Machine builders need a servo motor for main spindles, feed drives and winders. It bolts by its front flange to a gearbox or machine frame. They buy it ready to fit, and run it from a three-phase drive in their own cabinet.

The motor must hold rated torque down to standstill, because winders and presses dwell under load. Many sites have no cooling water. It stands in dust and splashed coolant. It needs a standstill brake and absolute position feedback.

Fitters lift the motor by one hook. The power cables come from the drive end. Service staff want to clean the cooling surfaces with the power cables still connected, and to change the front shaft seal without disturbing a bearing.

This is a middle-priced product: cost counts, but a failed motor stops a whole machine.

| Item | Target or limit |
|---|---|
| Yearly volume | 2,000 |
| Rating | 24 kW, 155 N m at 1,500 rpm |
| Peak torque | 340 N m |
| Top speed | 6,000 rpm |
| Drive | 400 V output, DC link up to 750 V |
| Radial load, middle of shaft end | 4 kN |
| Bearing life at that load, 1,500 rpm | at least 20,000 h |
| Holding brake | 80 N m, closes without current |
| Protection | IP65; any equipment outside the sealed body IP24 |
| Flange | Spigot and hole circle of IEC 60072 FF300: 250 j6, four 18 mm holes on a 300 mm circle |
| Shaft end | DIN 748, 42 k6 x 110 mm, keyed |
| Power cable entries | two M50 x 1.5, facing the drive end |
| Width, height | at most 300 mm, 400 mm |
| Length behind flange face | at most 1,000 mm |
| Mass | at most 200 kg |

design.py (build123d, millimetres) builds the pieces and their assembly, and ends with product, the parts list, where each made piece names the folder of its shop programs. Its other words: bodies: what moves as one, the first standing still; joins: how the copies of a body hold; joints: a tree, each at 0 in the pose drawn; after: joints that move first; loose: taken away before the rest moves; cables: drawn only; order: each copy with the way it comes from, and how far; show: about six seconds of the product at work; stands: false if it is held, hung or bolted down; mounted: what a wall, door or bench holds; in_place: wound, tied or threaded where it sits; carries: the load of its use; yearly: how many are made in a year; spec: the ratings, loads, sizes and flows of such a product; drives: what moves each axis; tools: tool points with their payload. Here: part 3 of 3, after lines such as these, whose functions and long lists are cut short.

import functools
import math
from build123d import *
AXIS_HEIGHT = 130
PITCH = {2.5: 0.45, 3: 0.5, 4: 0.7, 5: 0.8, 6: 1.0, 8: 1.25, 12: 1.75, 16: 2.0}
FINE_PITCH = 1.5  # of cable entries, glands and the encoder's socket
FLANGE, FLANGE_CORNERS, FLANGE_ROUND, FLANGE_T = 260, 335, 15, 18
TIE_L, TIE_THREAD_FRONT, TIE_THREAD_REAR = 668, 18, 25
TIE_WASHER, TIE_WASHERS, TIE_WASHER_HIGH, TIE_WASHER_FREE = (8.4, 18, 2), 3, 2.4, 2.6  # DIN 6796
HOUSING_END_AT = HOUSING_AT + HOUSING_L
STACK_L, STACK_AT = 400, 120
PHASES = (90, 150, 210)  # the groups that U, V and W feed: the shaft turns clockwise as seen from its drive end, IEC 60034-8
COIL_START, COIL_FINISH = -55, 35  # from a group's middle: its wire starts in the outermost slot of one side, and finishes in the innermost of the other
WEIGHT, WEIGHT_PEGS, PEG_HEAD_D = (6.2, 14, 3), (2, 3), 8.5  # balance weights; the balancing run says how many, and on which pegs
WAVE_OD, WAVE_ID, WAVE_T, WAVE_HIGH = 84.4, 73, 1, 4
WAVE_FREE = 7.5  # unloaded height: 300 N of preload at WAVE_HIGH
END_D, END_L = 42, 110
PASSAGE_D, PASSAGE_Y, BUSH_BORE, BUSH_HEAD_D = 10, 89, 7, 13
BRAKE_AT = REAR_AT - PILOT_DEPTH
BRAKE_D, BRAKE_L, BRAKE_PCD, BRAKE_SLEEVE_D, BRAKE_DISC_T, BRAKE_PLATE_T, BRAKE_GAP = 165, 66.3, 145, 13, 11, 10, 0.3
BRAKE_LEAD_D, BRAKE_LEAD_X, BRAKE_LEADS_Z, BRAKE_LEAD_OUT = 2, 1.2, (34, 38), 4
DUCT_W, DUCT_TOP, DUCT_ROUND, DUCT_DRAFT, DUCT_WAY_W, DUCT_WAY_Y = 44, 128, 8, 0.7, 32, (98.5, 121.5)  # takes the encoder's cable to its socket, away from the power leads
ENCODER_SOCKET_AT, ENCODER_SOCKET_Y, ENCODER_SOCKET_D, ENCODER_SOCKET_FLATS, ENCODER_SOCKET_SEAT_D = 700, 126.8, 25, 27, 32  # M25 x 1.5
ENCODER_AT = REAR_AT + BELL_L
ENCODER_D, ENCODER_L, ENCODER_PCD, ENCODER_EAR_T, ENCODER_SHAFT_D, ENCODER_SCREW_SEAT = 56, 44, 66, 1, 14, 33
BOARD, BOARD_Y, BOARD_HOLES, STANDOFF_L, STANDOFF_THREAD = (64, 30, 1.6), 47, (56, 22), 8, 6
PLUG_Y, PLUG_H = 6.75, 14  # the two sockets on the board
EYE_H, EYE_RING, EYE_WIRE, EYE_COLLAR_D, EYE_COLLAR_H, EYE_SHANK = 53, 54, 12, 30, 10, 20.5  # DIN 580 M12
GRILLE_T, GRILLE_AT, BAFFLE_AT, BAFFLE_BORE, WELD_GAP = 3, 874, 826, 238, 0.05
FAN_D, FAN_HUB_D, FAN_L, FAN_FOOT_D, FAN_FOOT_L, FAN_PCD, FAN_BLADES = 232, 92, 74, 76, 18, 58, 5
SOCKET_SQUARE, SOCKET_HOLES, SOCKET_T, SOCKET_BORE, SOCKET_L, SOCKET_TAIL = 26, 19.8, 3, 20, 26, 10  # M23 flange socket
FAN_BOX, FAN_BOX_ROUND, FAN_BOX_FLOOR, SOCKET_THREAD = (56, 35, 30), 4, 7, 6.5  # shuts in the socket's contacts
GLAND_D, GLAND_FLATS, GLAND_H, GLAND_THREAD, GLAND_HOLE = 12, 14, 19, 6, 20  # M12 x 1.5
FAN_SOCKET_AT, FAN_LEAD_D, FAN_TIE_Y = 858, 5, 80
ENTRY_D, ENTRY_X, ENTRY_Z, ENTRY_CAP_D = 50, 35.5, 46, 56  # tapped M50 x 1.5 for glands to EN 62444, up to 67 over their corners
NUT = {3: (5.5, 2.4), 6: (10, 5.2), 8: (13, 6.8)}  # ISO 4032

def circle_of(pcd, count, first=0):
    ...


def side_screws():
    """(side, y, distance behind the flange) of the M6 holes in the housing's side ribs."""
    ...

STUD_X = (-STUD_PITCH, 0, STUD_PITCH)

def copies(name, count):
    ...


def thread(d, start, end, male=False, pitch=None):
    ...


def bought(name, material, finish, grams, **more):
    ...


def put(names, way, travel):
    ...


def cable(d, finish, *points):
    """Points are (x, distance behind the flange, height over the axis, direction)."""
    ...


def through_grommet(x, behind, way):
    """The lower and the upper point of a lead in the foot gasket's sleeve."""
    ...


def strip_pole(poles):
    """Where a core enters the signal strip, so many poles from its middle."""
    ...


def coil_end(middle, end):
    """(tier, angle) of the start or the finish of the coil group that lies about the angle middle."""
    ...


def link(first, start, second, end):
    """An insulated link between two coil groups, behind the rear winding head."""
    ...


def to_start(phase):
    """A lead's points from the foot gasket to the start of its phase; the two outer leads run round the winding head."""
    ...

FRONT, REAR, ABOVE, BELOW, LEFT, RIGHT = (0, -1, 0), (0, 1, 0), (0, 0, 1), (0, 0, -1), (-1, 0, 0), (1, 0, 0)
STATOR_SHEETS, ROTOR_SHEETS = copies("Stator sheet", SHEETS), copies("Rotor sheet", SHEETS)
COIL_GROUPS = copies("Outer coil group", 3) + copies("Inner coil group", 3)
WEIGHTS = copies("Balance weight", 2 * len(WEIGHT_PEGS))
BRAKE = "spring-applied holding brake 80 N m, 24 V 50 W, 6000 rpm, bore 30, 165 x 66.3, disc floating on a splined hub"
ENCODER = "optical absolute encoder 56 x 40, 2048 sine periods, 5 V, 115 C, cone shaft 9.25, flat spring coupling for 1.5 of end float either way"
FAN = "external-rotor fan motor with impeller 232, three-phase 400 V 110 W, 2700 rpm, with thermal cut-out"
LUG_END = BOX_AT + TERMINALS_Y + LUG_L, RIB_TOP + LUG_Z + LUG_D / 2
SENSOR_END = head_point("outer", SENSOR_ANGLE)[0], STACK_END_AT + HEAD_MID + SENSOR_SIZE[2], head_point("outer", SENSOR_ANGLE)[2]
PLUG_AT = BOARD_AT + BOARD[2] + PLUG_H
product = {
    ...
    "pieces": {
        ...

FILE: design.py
        "Front bearing outer ring": bought("ball bearing 6311-2RZ C3, 55 x 120 x 29", "bearing steel", "bright steel", 950),
        "Front bearing inner ring": bought("ball bearing 6311-2RZ C3, 55 x 120 x 29", "bearing steel", "bright steel", 420),
        "Rear bearing outer ring": bought("ball bearing 6209-2RZ C3, 45 x 85 x 19", "bearing steel", "bright steel", 290),
        "Rear bearing inner ring": bought("ball bearing 6209-2RZ C3, 45 x 85 x 19", "bearing steel", "bright steel", 130),
        "Front circlip": bought("shaft circlip DIN 471 55 x 2, groove 52 x 2.15", "spring steel", "blackened spring steel", 11, flexible=True),
        "Bore circlip": bought("bore circlip DIN 472 120 x 4, groove 124 x 4.15", "spring steel", "blackened spring steel", 77),
        "Rear circlip": bought("shaft circlip DIN 471 45 x 1.75, groove 42.5 x 1.85", "spring steel", "blackened spring steel", 7, flexible=True),
        "Brake circlip": bought("shaft circlip DIN 471 30 x 1.5, groove 28.6 x 1.6", "spring steel", "blackened spring steel", 3, flexible=True),
        "Wave spring": bought(f"wave spring washer for bearing 6209, {WAVE_OD} x {WAVE_ID} x {WAVE_T}, free height {WAVE_FREE}, 300 N", "spring steel", "bright steel", 11, flexible=True),
        "Shaft seal": bought("rotary shaft seal 52 x 72 x 8, dry-running PTFE lip for 30 m/s, FKM jacket", "rubber FKM", "brown rubber", 35),
        "Shield O-ring": bought("O-ring 213 x 3, NBR", "rubber NBR", "black rubber", 6),
        "Brake housing O-ring": bought("O-ring 209 x 3, NBR", "rubber NBR", "black rubber", 6),
        "Cover O-ring": bought("O-ring 180 x 2, NBR", "rubber NBR", "black rubber", 2.2),
        "Cap O-ring": bought("O-ring 96 x 2, NBR", "rubber NBR", "black rubber", 1.2),
        "Tie washer": bought(f"conical spring washer DIN 6796 M8, 8.4 x 18 x 2, free height {TIE_WASHER_FREE}", "spring steel", "blackened spring steel", 3.1),
        "Cable bush": bought("slit snap-in cable bush for a 10 hole in a 13 wall, bore 7", "PA6", "white plastic", 0.7, flexible=True),
        "Cable tie": bought("cable tie 2.5 x 100, nylon, 80 N", "PA6", "white plastic", 0.3, flexible=True),
        "Shaft key": bought("parallel key DIN6885 A 12 x 8 x 90, steel C45", "steel C45", "bright steel", 66),
        "Brake key": bought("parallel key DIN6885 A 8 x 7 x 25, steel C45", "steel C45", "bright steel", 10),
        "Brake body": bought(BRAKE, "mild steel S235", "zinc steel", 3800),
        "Brake leads": bought(BRAKE, "copper wire in silicone", "red silicone", 0.5),
        "Brake armature": bought(BRAKE, "mild steel S235", "nitrided grey steel", 1486),
        "Brake hub": bought(BRAKE, "steel C45", "blackened steel", 215),
        "Brake disc": bought(BRAKE, "aluminium disc with linings", "black linings", 330),
        "Encoder body": bought(ENCODER, "aluminium", "aluminium", 210),
        "Encoder shaft": bought(ENCODER, "stainless steel", "bright steel", 40),
        "Fan motor": bought(FAN, "aluminium", "aluminium", 1100, threads=[thread(4, (x, y, 0), (x, y, 12)) for x, y in circle_of(FAN_PCD, 4, 45)]),
        "Fan impeller": bought(FAN, "steel", "black paint", 800),
        "Fan socket": bought("M23 flange socket, 5 pins and an earth pin bonded to its shell, 400 V 8 A, IP67", "zinc", "nickel", 45),

        "Fan gland": bought("brass cable gland M12 x 1.5, cable 3 to 6.5 mm, IP68", "brass", "nickel", 15, threads=[thread(GLAND_D, (0, 0, 0), (0, 0, -GLAND_THREAD), True, FINE_PITCH)]),
        "Encoder socket": bought("M23 screw-in socket M25 x 1.5 with O-ring, 12 pins, 60 V 7 A, IP67", "zinc", "nickel", 55,
                                 threads=[thread(ENCODER_SOCKET_D, (0, 0, 0), (0, 0, -GLAND_THREAD), True, FINE_PITCH)]),
        "Entry cap": bought("hand-tight shipping plug M50 x 1.5, head 56", "LDPE", "white plastic", 7, threads=[thread(ENTRY_D, (0, 0, 0), (0, 0, -9), True, FINE_PITCH)]),
        "Signal strip": bought("terminal strip, 4 poles, 2.5 mm2, 450 V, 24 A", "PA6", "white plastic", 8.8),
        "Phase lug": bought("tubular cable lug 16 mm2 for an M6 stud", "copper, tinned", "tin", 5),
        "Terminal stud": bought("hexagon bolt ISO4017 M6x25, brass", "brass", "brass", 9, threads=[thread(6, (0, 0, 0), (0, 0, -25), True)]),
        "Terminal nut": bought("hexagon nut ISO4032 M6, brass", "brass", "brass", 2.5, threads=[thread(6, (0, 0, 0), (0, 0, NUT[6][1]))]),
        **{name: bought("washer ISO7089 M6, brass", "brass", "brass", 1) for name in ("Terminal washer", "Earth washer")},
        **{name: bought("spring lock washer M6, DIN 127 B, 6.1 x 11.8 x 1.6", "spring steel", "zinc steel", 0.9) for name in ("Terminal lock washer", "Earth lock washer")},
        "Sealing washer": bought("bonded seal M6, 6.7 x 11 x 1, nitrile, 400 bar", "steel", "zinc steel", 0.4),
        "Standoff": bought("male-female hexagon standoff M3 x 8 + 6, 5.5 across flats, brass", "brass", "brass", 1.7,
                           threads=[thread(3, (0, 0, -1.5 * PITCH[3]), (0, 0, -STANDOFF_THREAD), True), thread(3, (0, 0, STANDOFF_L), (0, 0, STANDOFF_L - STANDOFF_THREAD))]),
        "Lifting eye": bought("eye bolt DIN580 M12, 340 kg, steel C15E", "forged steel C15E", "#38383c paint", 165, threads=[thread(12, (0, 0, -EYE_SHANK), (0, 0, 0), True)]),
        "Tag loop": bought("nylon loop fastener 2.5 x 125", "PA6", "white plastic", 0.4),
        "Dowel": {"bought": "ISO2338 6x16"},
        "Eye washer": {"bought": "ISO7089 M12", "finish": "zinc steel"},
        "Clinch nut": {"bought": "CLINCH M4"},
        # Screws and tie rods without a lock washer or lock nut go in with medium thread locker, and the lifting eye with thread sealant; neither is drawn
        "Tie nut": {"bought": "ISO4032 M8"},
        "Cap screw": {"bought": "ISO4762 M6x14", "finish": "zinc steel"},
        "Brake screw": {"bought": "ISO4762 M8x80"},
        "Cone screw": {"bought": "ISO4762 M5x55"},
        "Lid screw": {"bought": "ISO4762 M5x20", "finish": "zinc steel"},
        "Terminal board screw": {"bought": "ISO4762 M5x18"},
        "Earth screw": {"bought": "ISO4762 M6x12"},
        "Strip screw": {"bought": "ISO4762 M2.5x12"},
        "Fan screw": {"bought": "ISO7380 M4x10", "finish": "zinc steel"},
        **{name: {"bought": "ISO4762 M6x20"} for name in ("Brake housing screw", "Box screw")},
        "Encoder cover screw": {"bought": "ISO4762 M5x14"},
        "Fan box screw": {"bought": "ISO4762 M4x30", "finish": "zinc steel"},
        **{name: {"bought": "ISO7380 M6x16", "finish": "zinc steel"} for name in ("Top screw", "Side screw", "Cowl screw")},
        **{name: {"bought": "ISO7380 M3x6", "finish": "zinc steel"} for name in ("Coupling screw", "Board screw")},
        "Fan socket screw": {"bought": "ISO7380 M3x8", "finish": "zinc steel"},
    },
    "bodies": {
        "frame": ["Housing-1"],
        "rotor": ["Shaft-1", "Cage-1", *ROTOR_SHEETS, "Shaft key-1", "Brake key-1", "Front bearing inner ring-1", "Rear bearing inner ring-1",
                  "Front circlip-1", "Rear circlip-1", "Brake circlip-1", "Brake hub-1", "Encoder shaft-1", "Cone screw-1", *WEIGHTS],
        "disc": ["Brake disc-1"],
        "impeller": ["Fan impeller-1"],
        "armature": ["Brake armature-1"],
        "sleeve": ["Shipping sleeve-1"],
    },
    "joins": [
        *[[sheet, next_sheet, "weld"] for sheet, next_sheet in zip(STATOR_SHEETS, STATOR_SHEETS[1:])],  # seams along the pressed stack make it one core
        *[[sheet, "Housing-1", "press"] for sheet in STATOR_SHEETS],  # the housing is shrunk on
        *[[sheet, "Shaft-1", "press"] for sheet in ROTOR_SHEETS],  # the core is shrunk on
        *[["Cage-1", sheet, "overmould"] for sheet in ROTOR_SHEETS],
        *[[group, "Slot insulation-1", "glue"] for group in COIL_GROUPS],  # impregnating resin
        ["Slot insulation-1", STATOR_SHEETS[0], "glue"],
        *[[paper, "Outer coil group-1", "glue"] for paper in copies("Phase separator", 2)],
        *[[tape, "Inner coil group-1", "tie"] for tape in copies("Lacing", 2)],
        *[["Cage-1", weight, "stake"] for weight in WEIGHTS],
        ["Temperature sensor-1", "Outer coil group-1", "glue"],
        ["Front bearing inner ring-1", "Shaft-1", "press"], ["Rear bearing inner ring-1", "Shaft-1", "press"],
        ["Shaft key-1", "Shaft-1", "press"], ["Brake key-1", "Shaft-1", "press"],  # tight in keyways P9, which are drawn at their nominal width
        ["Encoder shaft-1", "Shaft-1", "press"],  # a taper that the cone screw draws tight
        ["Shaft seal-1", "Bearing cap-1", "press"],  # its rubber jacket is 0.2 larger than the seat, and is drawn as fitted
        *[[pin, "Housing-1", "press"] for pin in copies("Dowel", 2)],  # m6 in H7, drawn at their nominal size
        *[[nut, "Fan cowl-1", "press"] for nut in copies("Clinch nut", 2)],
        ["Bore circlip-1", "Front shield-1", "snap"], ["Cable bush-1", "Rear shield-1", "snap"], ["Cable tie-1", "Fan grille-1", "tie"],
        ["Fan baffle-1", "Fan cowl-1", "weld"], ["Fan grille-1", "Fan cowl-1", "weld"],  # stitch fillet welds
        ["Rating plate-1", "Fan cowl-1", "glue"],
        ["Tag loop-1", "Lifting eye-1", "linked"], ["Tag-1", "Tag loop-1", "linked"],
    ],
    "joints": [
        {"name": "shaft", "type": "hinge", "on": "frame", "moves": "rotor", "at": [0, 0, AXIS_HEIGHT], "axis": list(FRONT)},
        {"name": "fan", "type": "hinge", "on": "frame", "moves": "impeller", "at": [0, GRILLE_AT - FAN_L / 2, AXIS_HEIGHT], "axis": list(REAR)},
        {"name": "brake", "type": "slide", "on": "frame", "moves": "armature", "at": [0, BRAKE_AT + BRAKE_DISC_T, AXIS_HEIGHT], "axis": list(REAR), "range": [0, BRAKE_GAP]},
        {"name": "disc", "type": "slide", "on": "rotor", "moves": "disc", "at": [0, BRAKE_AT, AXIS_HEIGHT], "axis": list(REAR), "range": [0, BRAKE_GAP], "after": {"brake": BRAKE_GAP}},
        {"name": "sleeve", "type": "slide", "on": "rotor", "moves": "sleeve", "at": [0, -END_L, AXIS_HEIGHT], "axis": list(FRONT), "range": [0, 150], "loose": True},
    ],
    "drives": [
        {"joint": "shaft", "by": ["Outer coil group-1", "Cage-1"], "rated": 155, "peak": 340, "speed": 36000, "brake": True},
        {"joint": "fan", "by": ["Fan motor-1", "Fan impeller-1"], "rated": 0.25, "peak": 0.5, "speed": 16200},
    ],
    "tools": [{"on": "Shaft-1", "at": [0, -END_L / 2, AXIS_HEIGHT], "payload_kg": 400}],
    # Supply rails, all from the drive in its own cabinet:
    #   inverter, three-phase to 400 V, 50 A rated and 110 A peak: three 16 mm2 leads from the studs U, V, W to the coil groups, in star; earth on its own screw
    #   24 V 2.1 A, the drive's brake output: signal strip poles 3 and 4, two cores to the brake's coil
    #   2 mA, the drive's sensor input: signal strip poles 1 and 2, two cores to the temperature sensor
    #   12 V 0.2 A, the drive's encoder input: encoder socket, whose shell takes the screen, and a 12-core lead with a plug to J2 of the encoder board; its 5 V and J1 feed the encoder
    #   mains, three-phase 400 V 0.2 A, behind a motor protection switch: fan socket, four-core lead through the gland to the fan; the earth pin also earths fan box and cowl
    #   the stop button is the machine's: it takes the drive's torque off, and the brake closes without current
    "cables": [
        *[cable(7, colour, (x, *LUG_END, REAR), *through_grommet(*place)[::-1], *to_start(phase))
          for x, colour, place, phase in zip(STUD_X, ("black silicone", "brown silicone", "grey silicone"), ((-4.5, 1, BELOW), (0, -6, BELOW), (4.5, 1, BELOW)), PHASES)],
        *[link(*coil_end(phase, COIL_FINISH), *coil_end(phase + 180, COIL_START)) for phase in PHASES],  # the two groups of each phase in series, finish to start
        *[link(*coil_end(phase + 180, COIL_FINISH), *coil_end(PHASES[1] + 180, COIL_FINISH)) for phase in PHASES[::2]],  # star point: the three last finishes
        *[cable(1.6, colour, (SENSOR_END[0] + 3 * way, *SENSOR_END[1:], REAR), *through_grommet(-4.5 + way, -14, ABOVE), strip_pole(-1 - way / 2))
          for way, colour in ((-1, "white silicone"), (1, "brown silicone"))],
        *[cable(BRAKE_LEAD_D, colour, (BRAKE_LEAD_X, BRAKE_AT + z, BRAKE_D / 2 + BRAKE_LEAD_OUT, ABOVE),
                *[(BRAKE_LEAD_X, at, PASSAGE_Y + 1.2 * way, FRONT) for at in (BRAKE_AT + 12, HOUSING_END_AT - 10)], *through_grommet(5, 12 + 1.2 * way, ABOVE), strip_pole(1 + way / 2))
          for way, z, colour in zip((-1, 1), BRAKE_LEADS_Z, ("red silicone", "blue silicone"))],
        cable(4, "grey rubber", (0, ENCODER_AT + ENCODER_L - 6, ENCODER_D / 2, ABOVE), (0, PLUG_AT, BOARD_Y - PLUG_Y, FRONT)),
        cable(5, "orange rubber", (0, PLUG_AT, BOARD_Y + PLUG_Y, REAR), (0, PLUG_AT + 18, BOARD_Y + PLUG_Y + 24, ABOVE), (0, ENCODER_AT + 12, DUCT_WAY_Y[0] + 6, FRONT),
              (0, ENCODER_SOCKET_AT + 16, DUCT_WAY_Y[0] + 4, FRONT), (0, ENCODER_SOCKET_AT, ENCODER_SOCKET_Y - SOCKET_TAIL, ABOVE)),
        cable(FAN_LEAD_D, "black rubber", (0, GRILLE_AT - 7, FAN_FOOT_D / 2, ABOVE), (0, GRILLE_AT - FAN_LEAD_D / 2 - 0.1, FAN_TIE_Y, ABOVE), (0, FAN_SOCKET_AT, FLANGE / 2 - GLAND_H, ABOVE),
              (0, FAN_SOCKET_AT, FLANGE / 2 + FAN_BOX[2] - SOCKET_TAIL, ABOVE)),
    ],
    "order": [
        {"group": "stator", "steps": [
            *[put(sheet, REAR, 10) for sheet in STATOR_SHEETS],
            *[{"put": [name], "in_place": "wound"} for name in ("Slot insulation-1", *COIL_GROUPS[:3], *copies("Phase separator", 2), *COIL_GROUPS[3:])],  # the papers are folded and pushed in, and the coils wound on a former and drawn in
            put("Temperature sensor-1", REAR, 20),
            {"put": copies("Lacing", 2), "in_place": "tied"}]},
        {"group": "core", "steps": [*[put(sheet, REAR, 10) for sheet in ROTOR_SHEETS], put("Cage-1", REAR, STACK_L + 50)]},  # the cage is not slid in but cast into the stack
        {"group": "cap", "steps": [{"put": ["Bearing cap-1"]}, put("Shaft seal-1", REAR, 20)]},
        {"group": "front shield", "steps": [{"put": ["Front shield-1"]}, put(["Front bearing outer ring-1", "Front bearing inner ring-1"], REAR, 50), put("Bore circlip-1", REAR, 20), put("Shield O-ring-1", REAR, 30)]},
        {"group": "rotor", "steps": [
            # With the core shrunk on, its outside is ground between the shaft's centres, and the rotor is balanced in two planes to G2.5 with a half key
            {"put": ["Shaft-1"]}, put("@core", REAR, 660), put(WEIGHTS[:len(WEIGHT_PEGS)], FRONT, 12), put(WEIGHTS[len(WEIGHT_PEGS):], REAR, 12),
            put("@front shield", FRONT, 190), put("Front circlip-1", FRONT, 150),  # the press bears on the bearing's inner ring, through the hub
            put(["Rear bearing outer ring-1", "Rear bearing inner ring-1"], REAR, 120), put("Rear circlip-1", REAR, 100),
            put("Cap O-ring-1", FRONT, 140), put("@cap", FRONT, 140), put(copies("Cap screw", 4), FRONT, 30)]},
        {"group": "rear shield", "steps": [{"put": ["Rear shield-1"]}, put("Shield O-ring-2", FRONT, 30), put("Wave spring-1", FRONT, 40), put("Cable bush-1", REAR, 25)]},
        {"group": "brake housing", "steps": [{"put": ["Brake housing-1"]}, put("Brake housing O-ring-1", FRONT, 10), put("Encoder socket-1", ABOVE, 20)]},
        {"group": "fan box", "steps": [{"put": ["Fan box-1"]}, put("Fan gland-1", BELOW, 10), put("Fan socket-1", ABOVE, 20), put(copies("Fan socket screw", 4), ABOVE, 20)]},
        {"group": "blower", "steps": [
            {"put": ["Fan cowl-1"]}, put(copies("Clinch nut", 2), BELOW, 10),  # they are pressed into the flat sheet
            put("Fan baffle-1", FRONT, 200), put("Fan grille-1", REAR, 20),  # the cowl is drawn shut round these two before its seam is welded
            put(["Fan motor-1", "Fan impeller-1"], FRONT, 250), put(copies("Fan screw", 4), REAR, 20),
            put("@fan box", ABOVE, 30), put(copies("Fan box screw", 2), ABOVE, 40), {"put": ["Cable tie-1"], "in_place": "tied"}, put("Rating plate-1", RIGHT, 10)]},
        {"group": "terminals", "steps": [{"put": ["Terminal board-1"]}, put(copies("Terminal stud", 3), BELOW, 40), put(copies("Terminal nut", 3), ABOVE, 30)]},
        {"put": ["Housing-1"]}, put("@stator", REAR, 600), put("Dowel-1", FRONT, 20), put("Dowel-2", REAR, 20),
        put("@rotor", FRONT, 700), put("@rear shield", REAR, 130),
        put(copies("Tie rod", 4), REAR, TIE_L), *[put(copies("Tie washer", 4 * k + 4)[-4:], REAR, 20) for k in range(TIE_WASHERS)], put(copies("Tie nut", 4), REAR, 20),
        put("Brake key-1", BELOW, 15), put(["Brake body-1", "Brake leads-1", "Brake armature-1", "Brake disc-1", "Brake hub-1"], REAR, 90), put("Brake circlip-1", REAR, 60),
        put(copies("Brake screw", 3), REAR, 90), put("@brake housing", REAR, 90), put(copies("Brake housing screw", 4), REAR, 30),
        put(["Encoder body-1", "Encoder shaft-1"], REAR, 30), put("Cone screw-1", REAR, 80), put(copies("Coupling screw", 2), REAR, 50),
        put(copies("Standoff", 4), REAR, 20), put("Encoder board-1", REAR, 50), put(copies("Board screw", 4), REAR, 20),
        {"group": "hood", "steps": [{"put": ["Encoder cover-1"]}, put("Cover O-ring-1", FRONT, 10)]},
        put("@hood", REAR, 60), put(copies("Encoder cover screw", 4), REAR, 30),
        put("Foot gasket-1", ABOVE, 30), put("Terminal box-1", ABOVE, 20), put(copies("Sealing washer", 4), ABOVE, 90), put(copies("Box screw", 4), ABOVE, 100),
        put("@terminals", ABOVE, 80), put(copies("Terminal board screw", 2), ABOVE, 80),
        put(copies("Phase lug", 3), ABOVE, 60), put(copies("Terminal washer", 3), ABOVE, 60), put(copies("Terminal lock washer", 3), ABOVE, 60), put(copies("Terminal nut", 6)[3:], ABOVE, 60),
        put("Earth washer-1", ABOVE, 80), put("Earth lock washer-1", ABOVE, 80), put("Earth screw-1", ABOVE, 80),
        put("Signal strip-1", ABOVE, 80), put(copies("Strip screw", 2), ABOVE, 80),
        put(copies("Entry cap", 2), FRONT, 20),
        put("Lid gasket-1", ABOVE, 10), put("Box lid-1", ABOVE, 20), put(copies("Lid screw", 4), ABOVE, 30),
        put("Lower air cover-1", BELOW, 140), put("Side air cover-1", LEFT, 80), put("Side air cover-2", RIGHT, 80),
        {"put": ["Upper air cover-1"], "path": [[0, -35, 0], [0, 0, 140]]}, put(copies("Top screw", 2), ABOVE, 25),
        *[put(f"Side screw-{k + 1}", (side, 0, 0), 25) for k, (side, _, _) in enumerate(side_screws())],
        put("@blower", REAR, 160), put(["Cowl screw-1", "Cowl screw-2"], LEFT, 25), put(["Cowl screw-3", "Cowl screw-4"], RIGHT, 25),
        put("Eye washer-1", ABOVE, 10), put("Lifting eye-1", ABOVE, 30), put("Tag-1", ABOVE, 20), {"put": ["Tag loop-1"], "in_place": "threaded"},
        put("Shaft key-1", BELOW, 15), put("Shipping sleeve-1", FRONT, 120),
    ],
    "show": [
        {"move": {"sleeve": 150}, "seconds": 1},
        {"move": {"brake": BRAKE_GAP, "disc": BRAKE_GAP / 2, "fan": 360}, "seconds": 0.5},
        {"move": {"shaft": 1080, "fan": 2520}, "seconds": 2.5},
        {"move": {"shaft": 540, "fan": 3960}, "seconds": 1.5},
        {"move": {"brake": 0, "disc": 0, "fan": 4320}, "seconds": 0.5},
    ],
    "carries": [{"on": ["Shaft-1"], "newtons": 4000}],
    "stands": False,
    "mounted": ["Front shield-1"],
    "spec": {
        "grams": 165000, "size": [FLANGE, None, 357], "volts": 400, "watts": 24000,
        "ip": 65,  # once glands replace the entry caps; the fan outside the sealed body is IP24
        "mates": [["Front shield-1", "PCD 300"]],
        "loads": [{"on": "Shaft-1", "newtons": 4000, "way": list(BELOW), "at": [0, -END_L / 2, AXIS_HEIGHT]}, {"joint": "shaft", "newton_metres": 155}],
    },
}
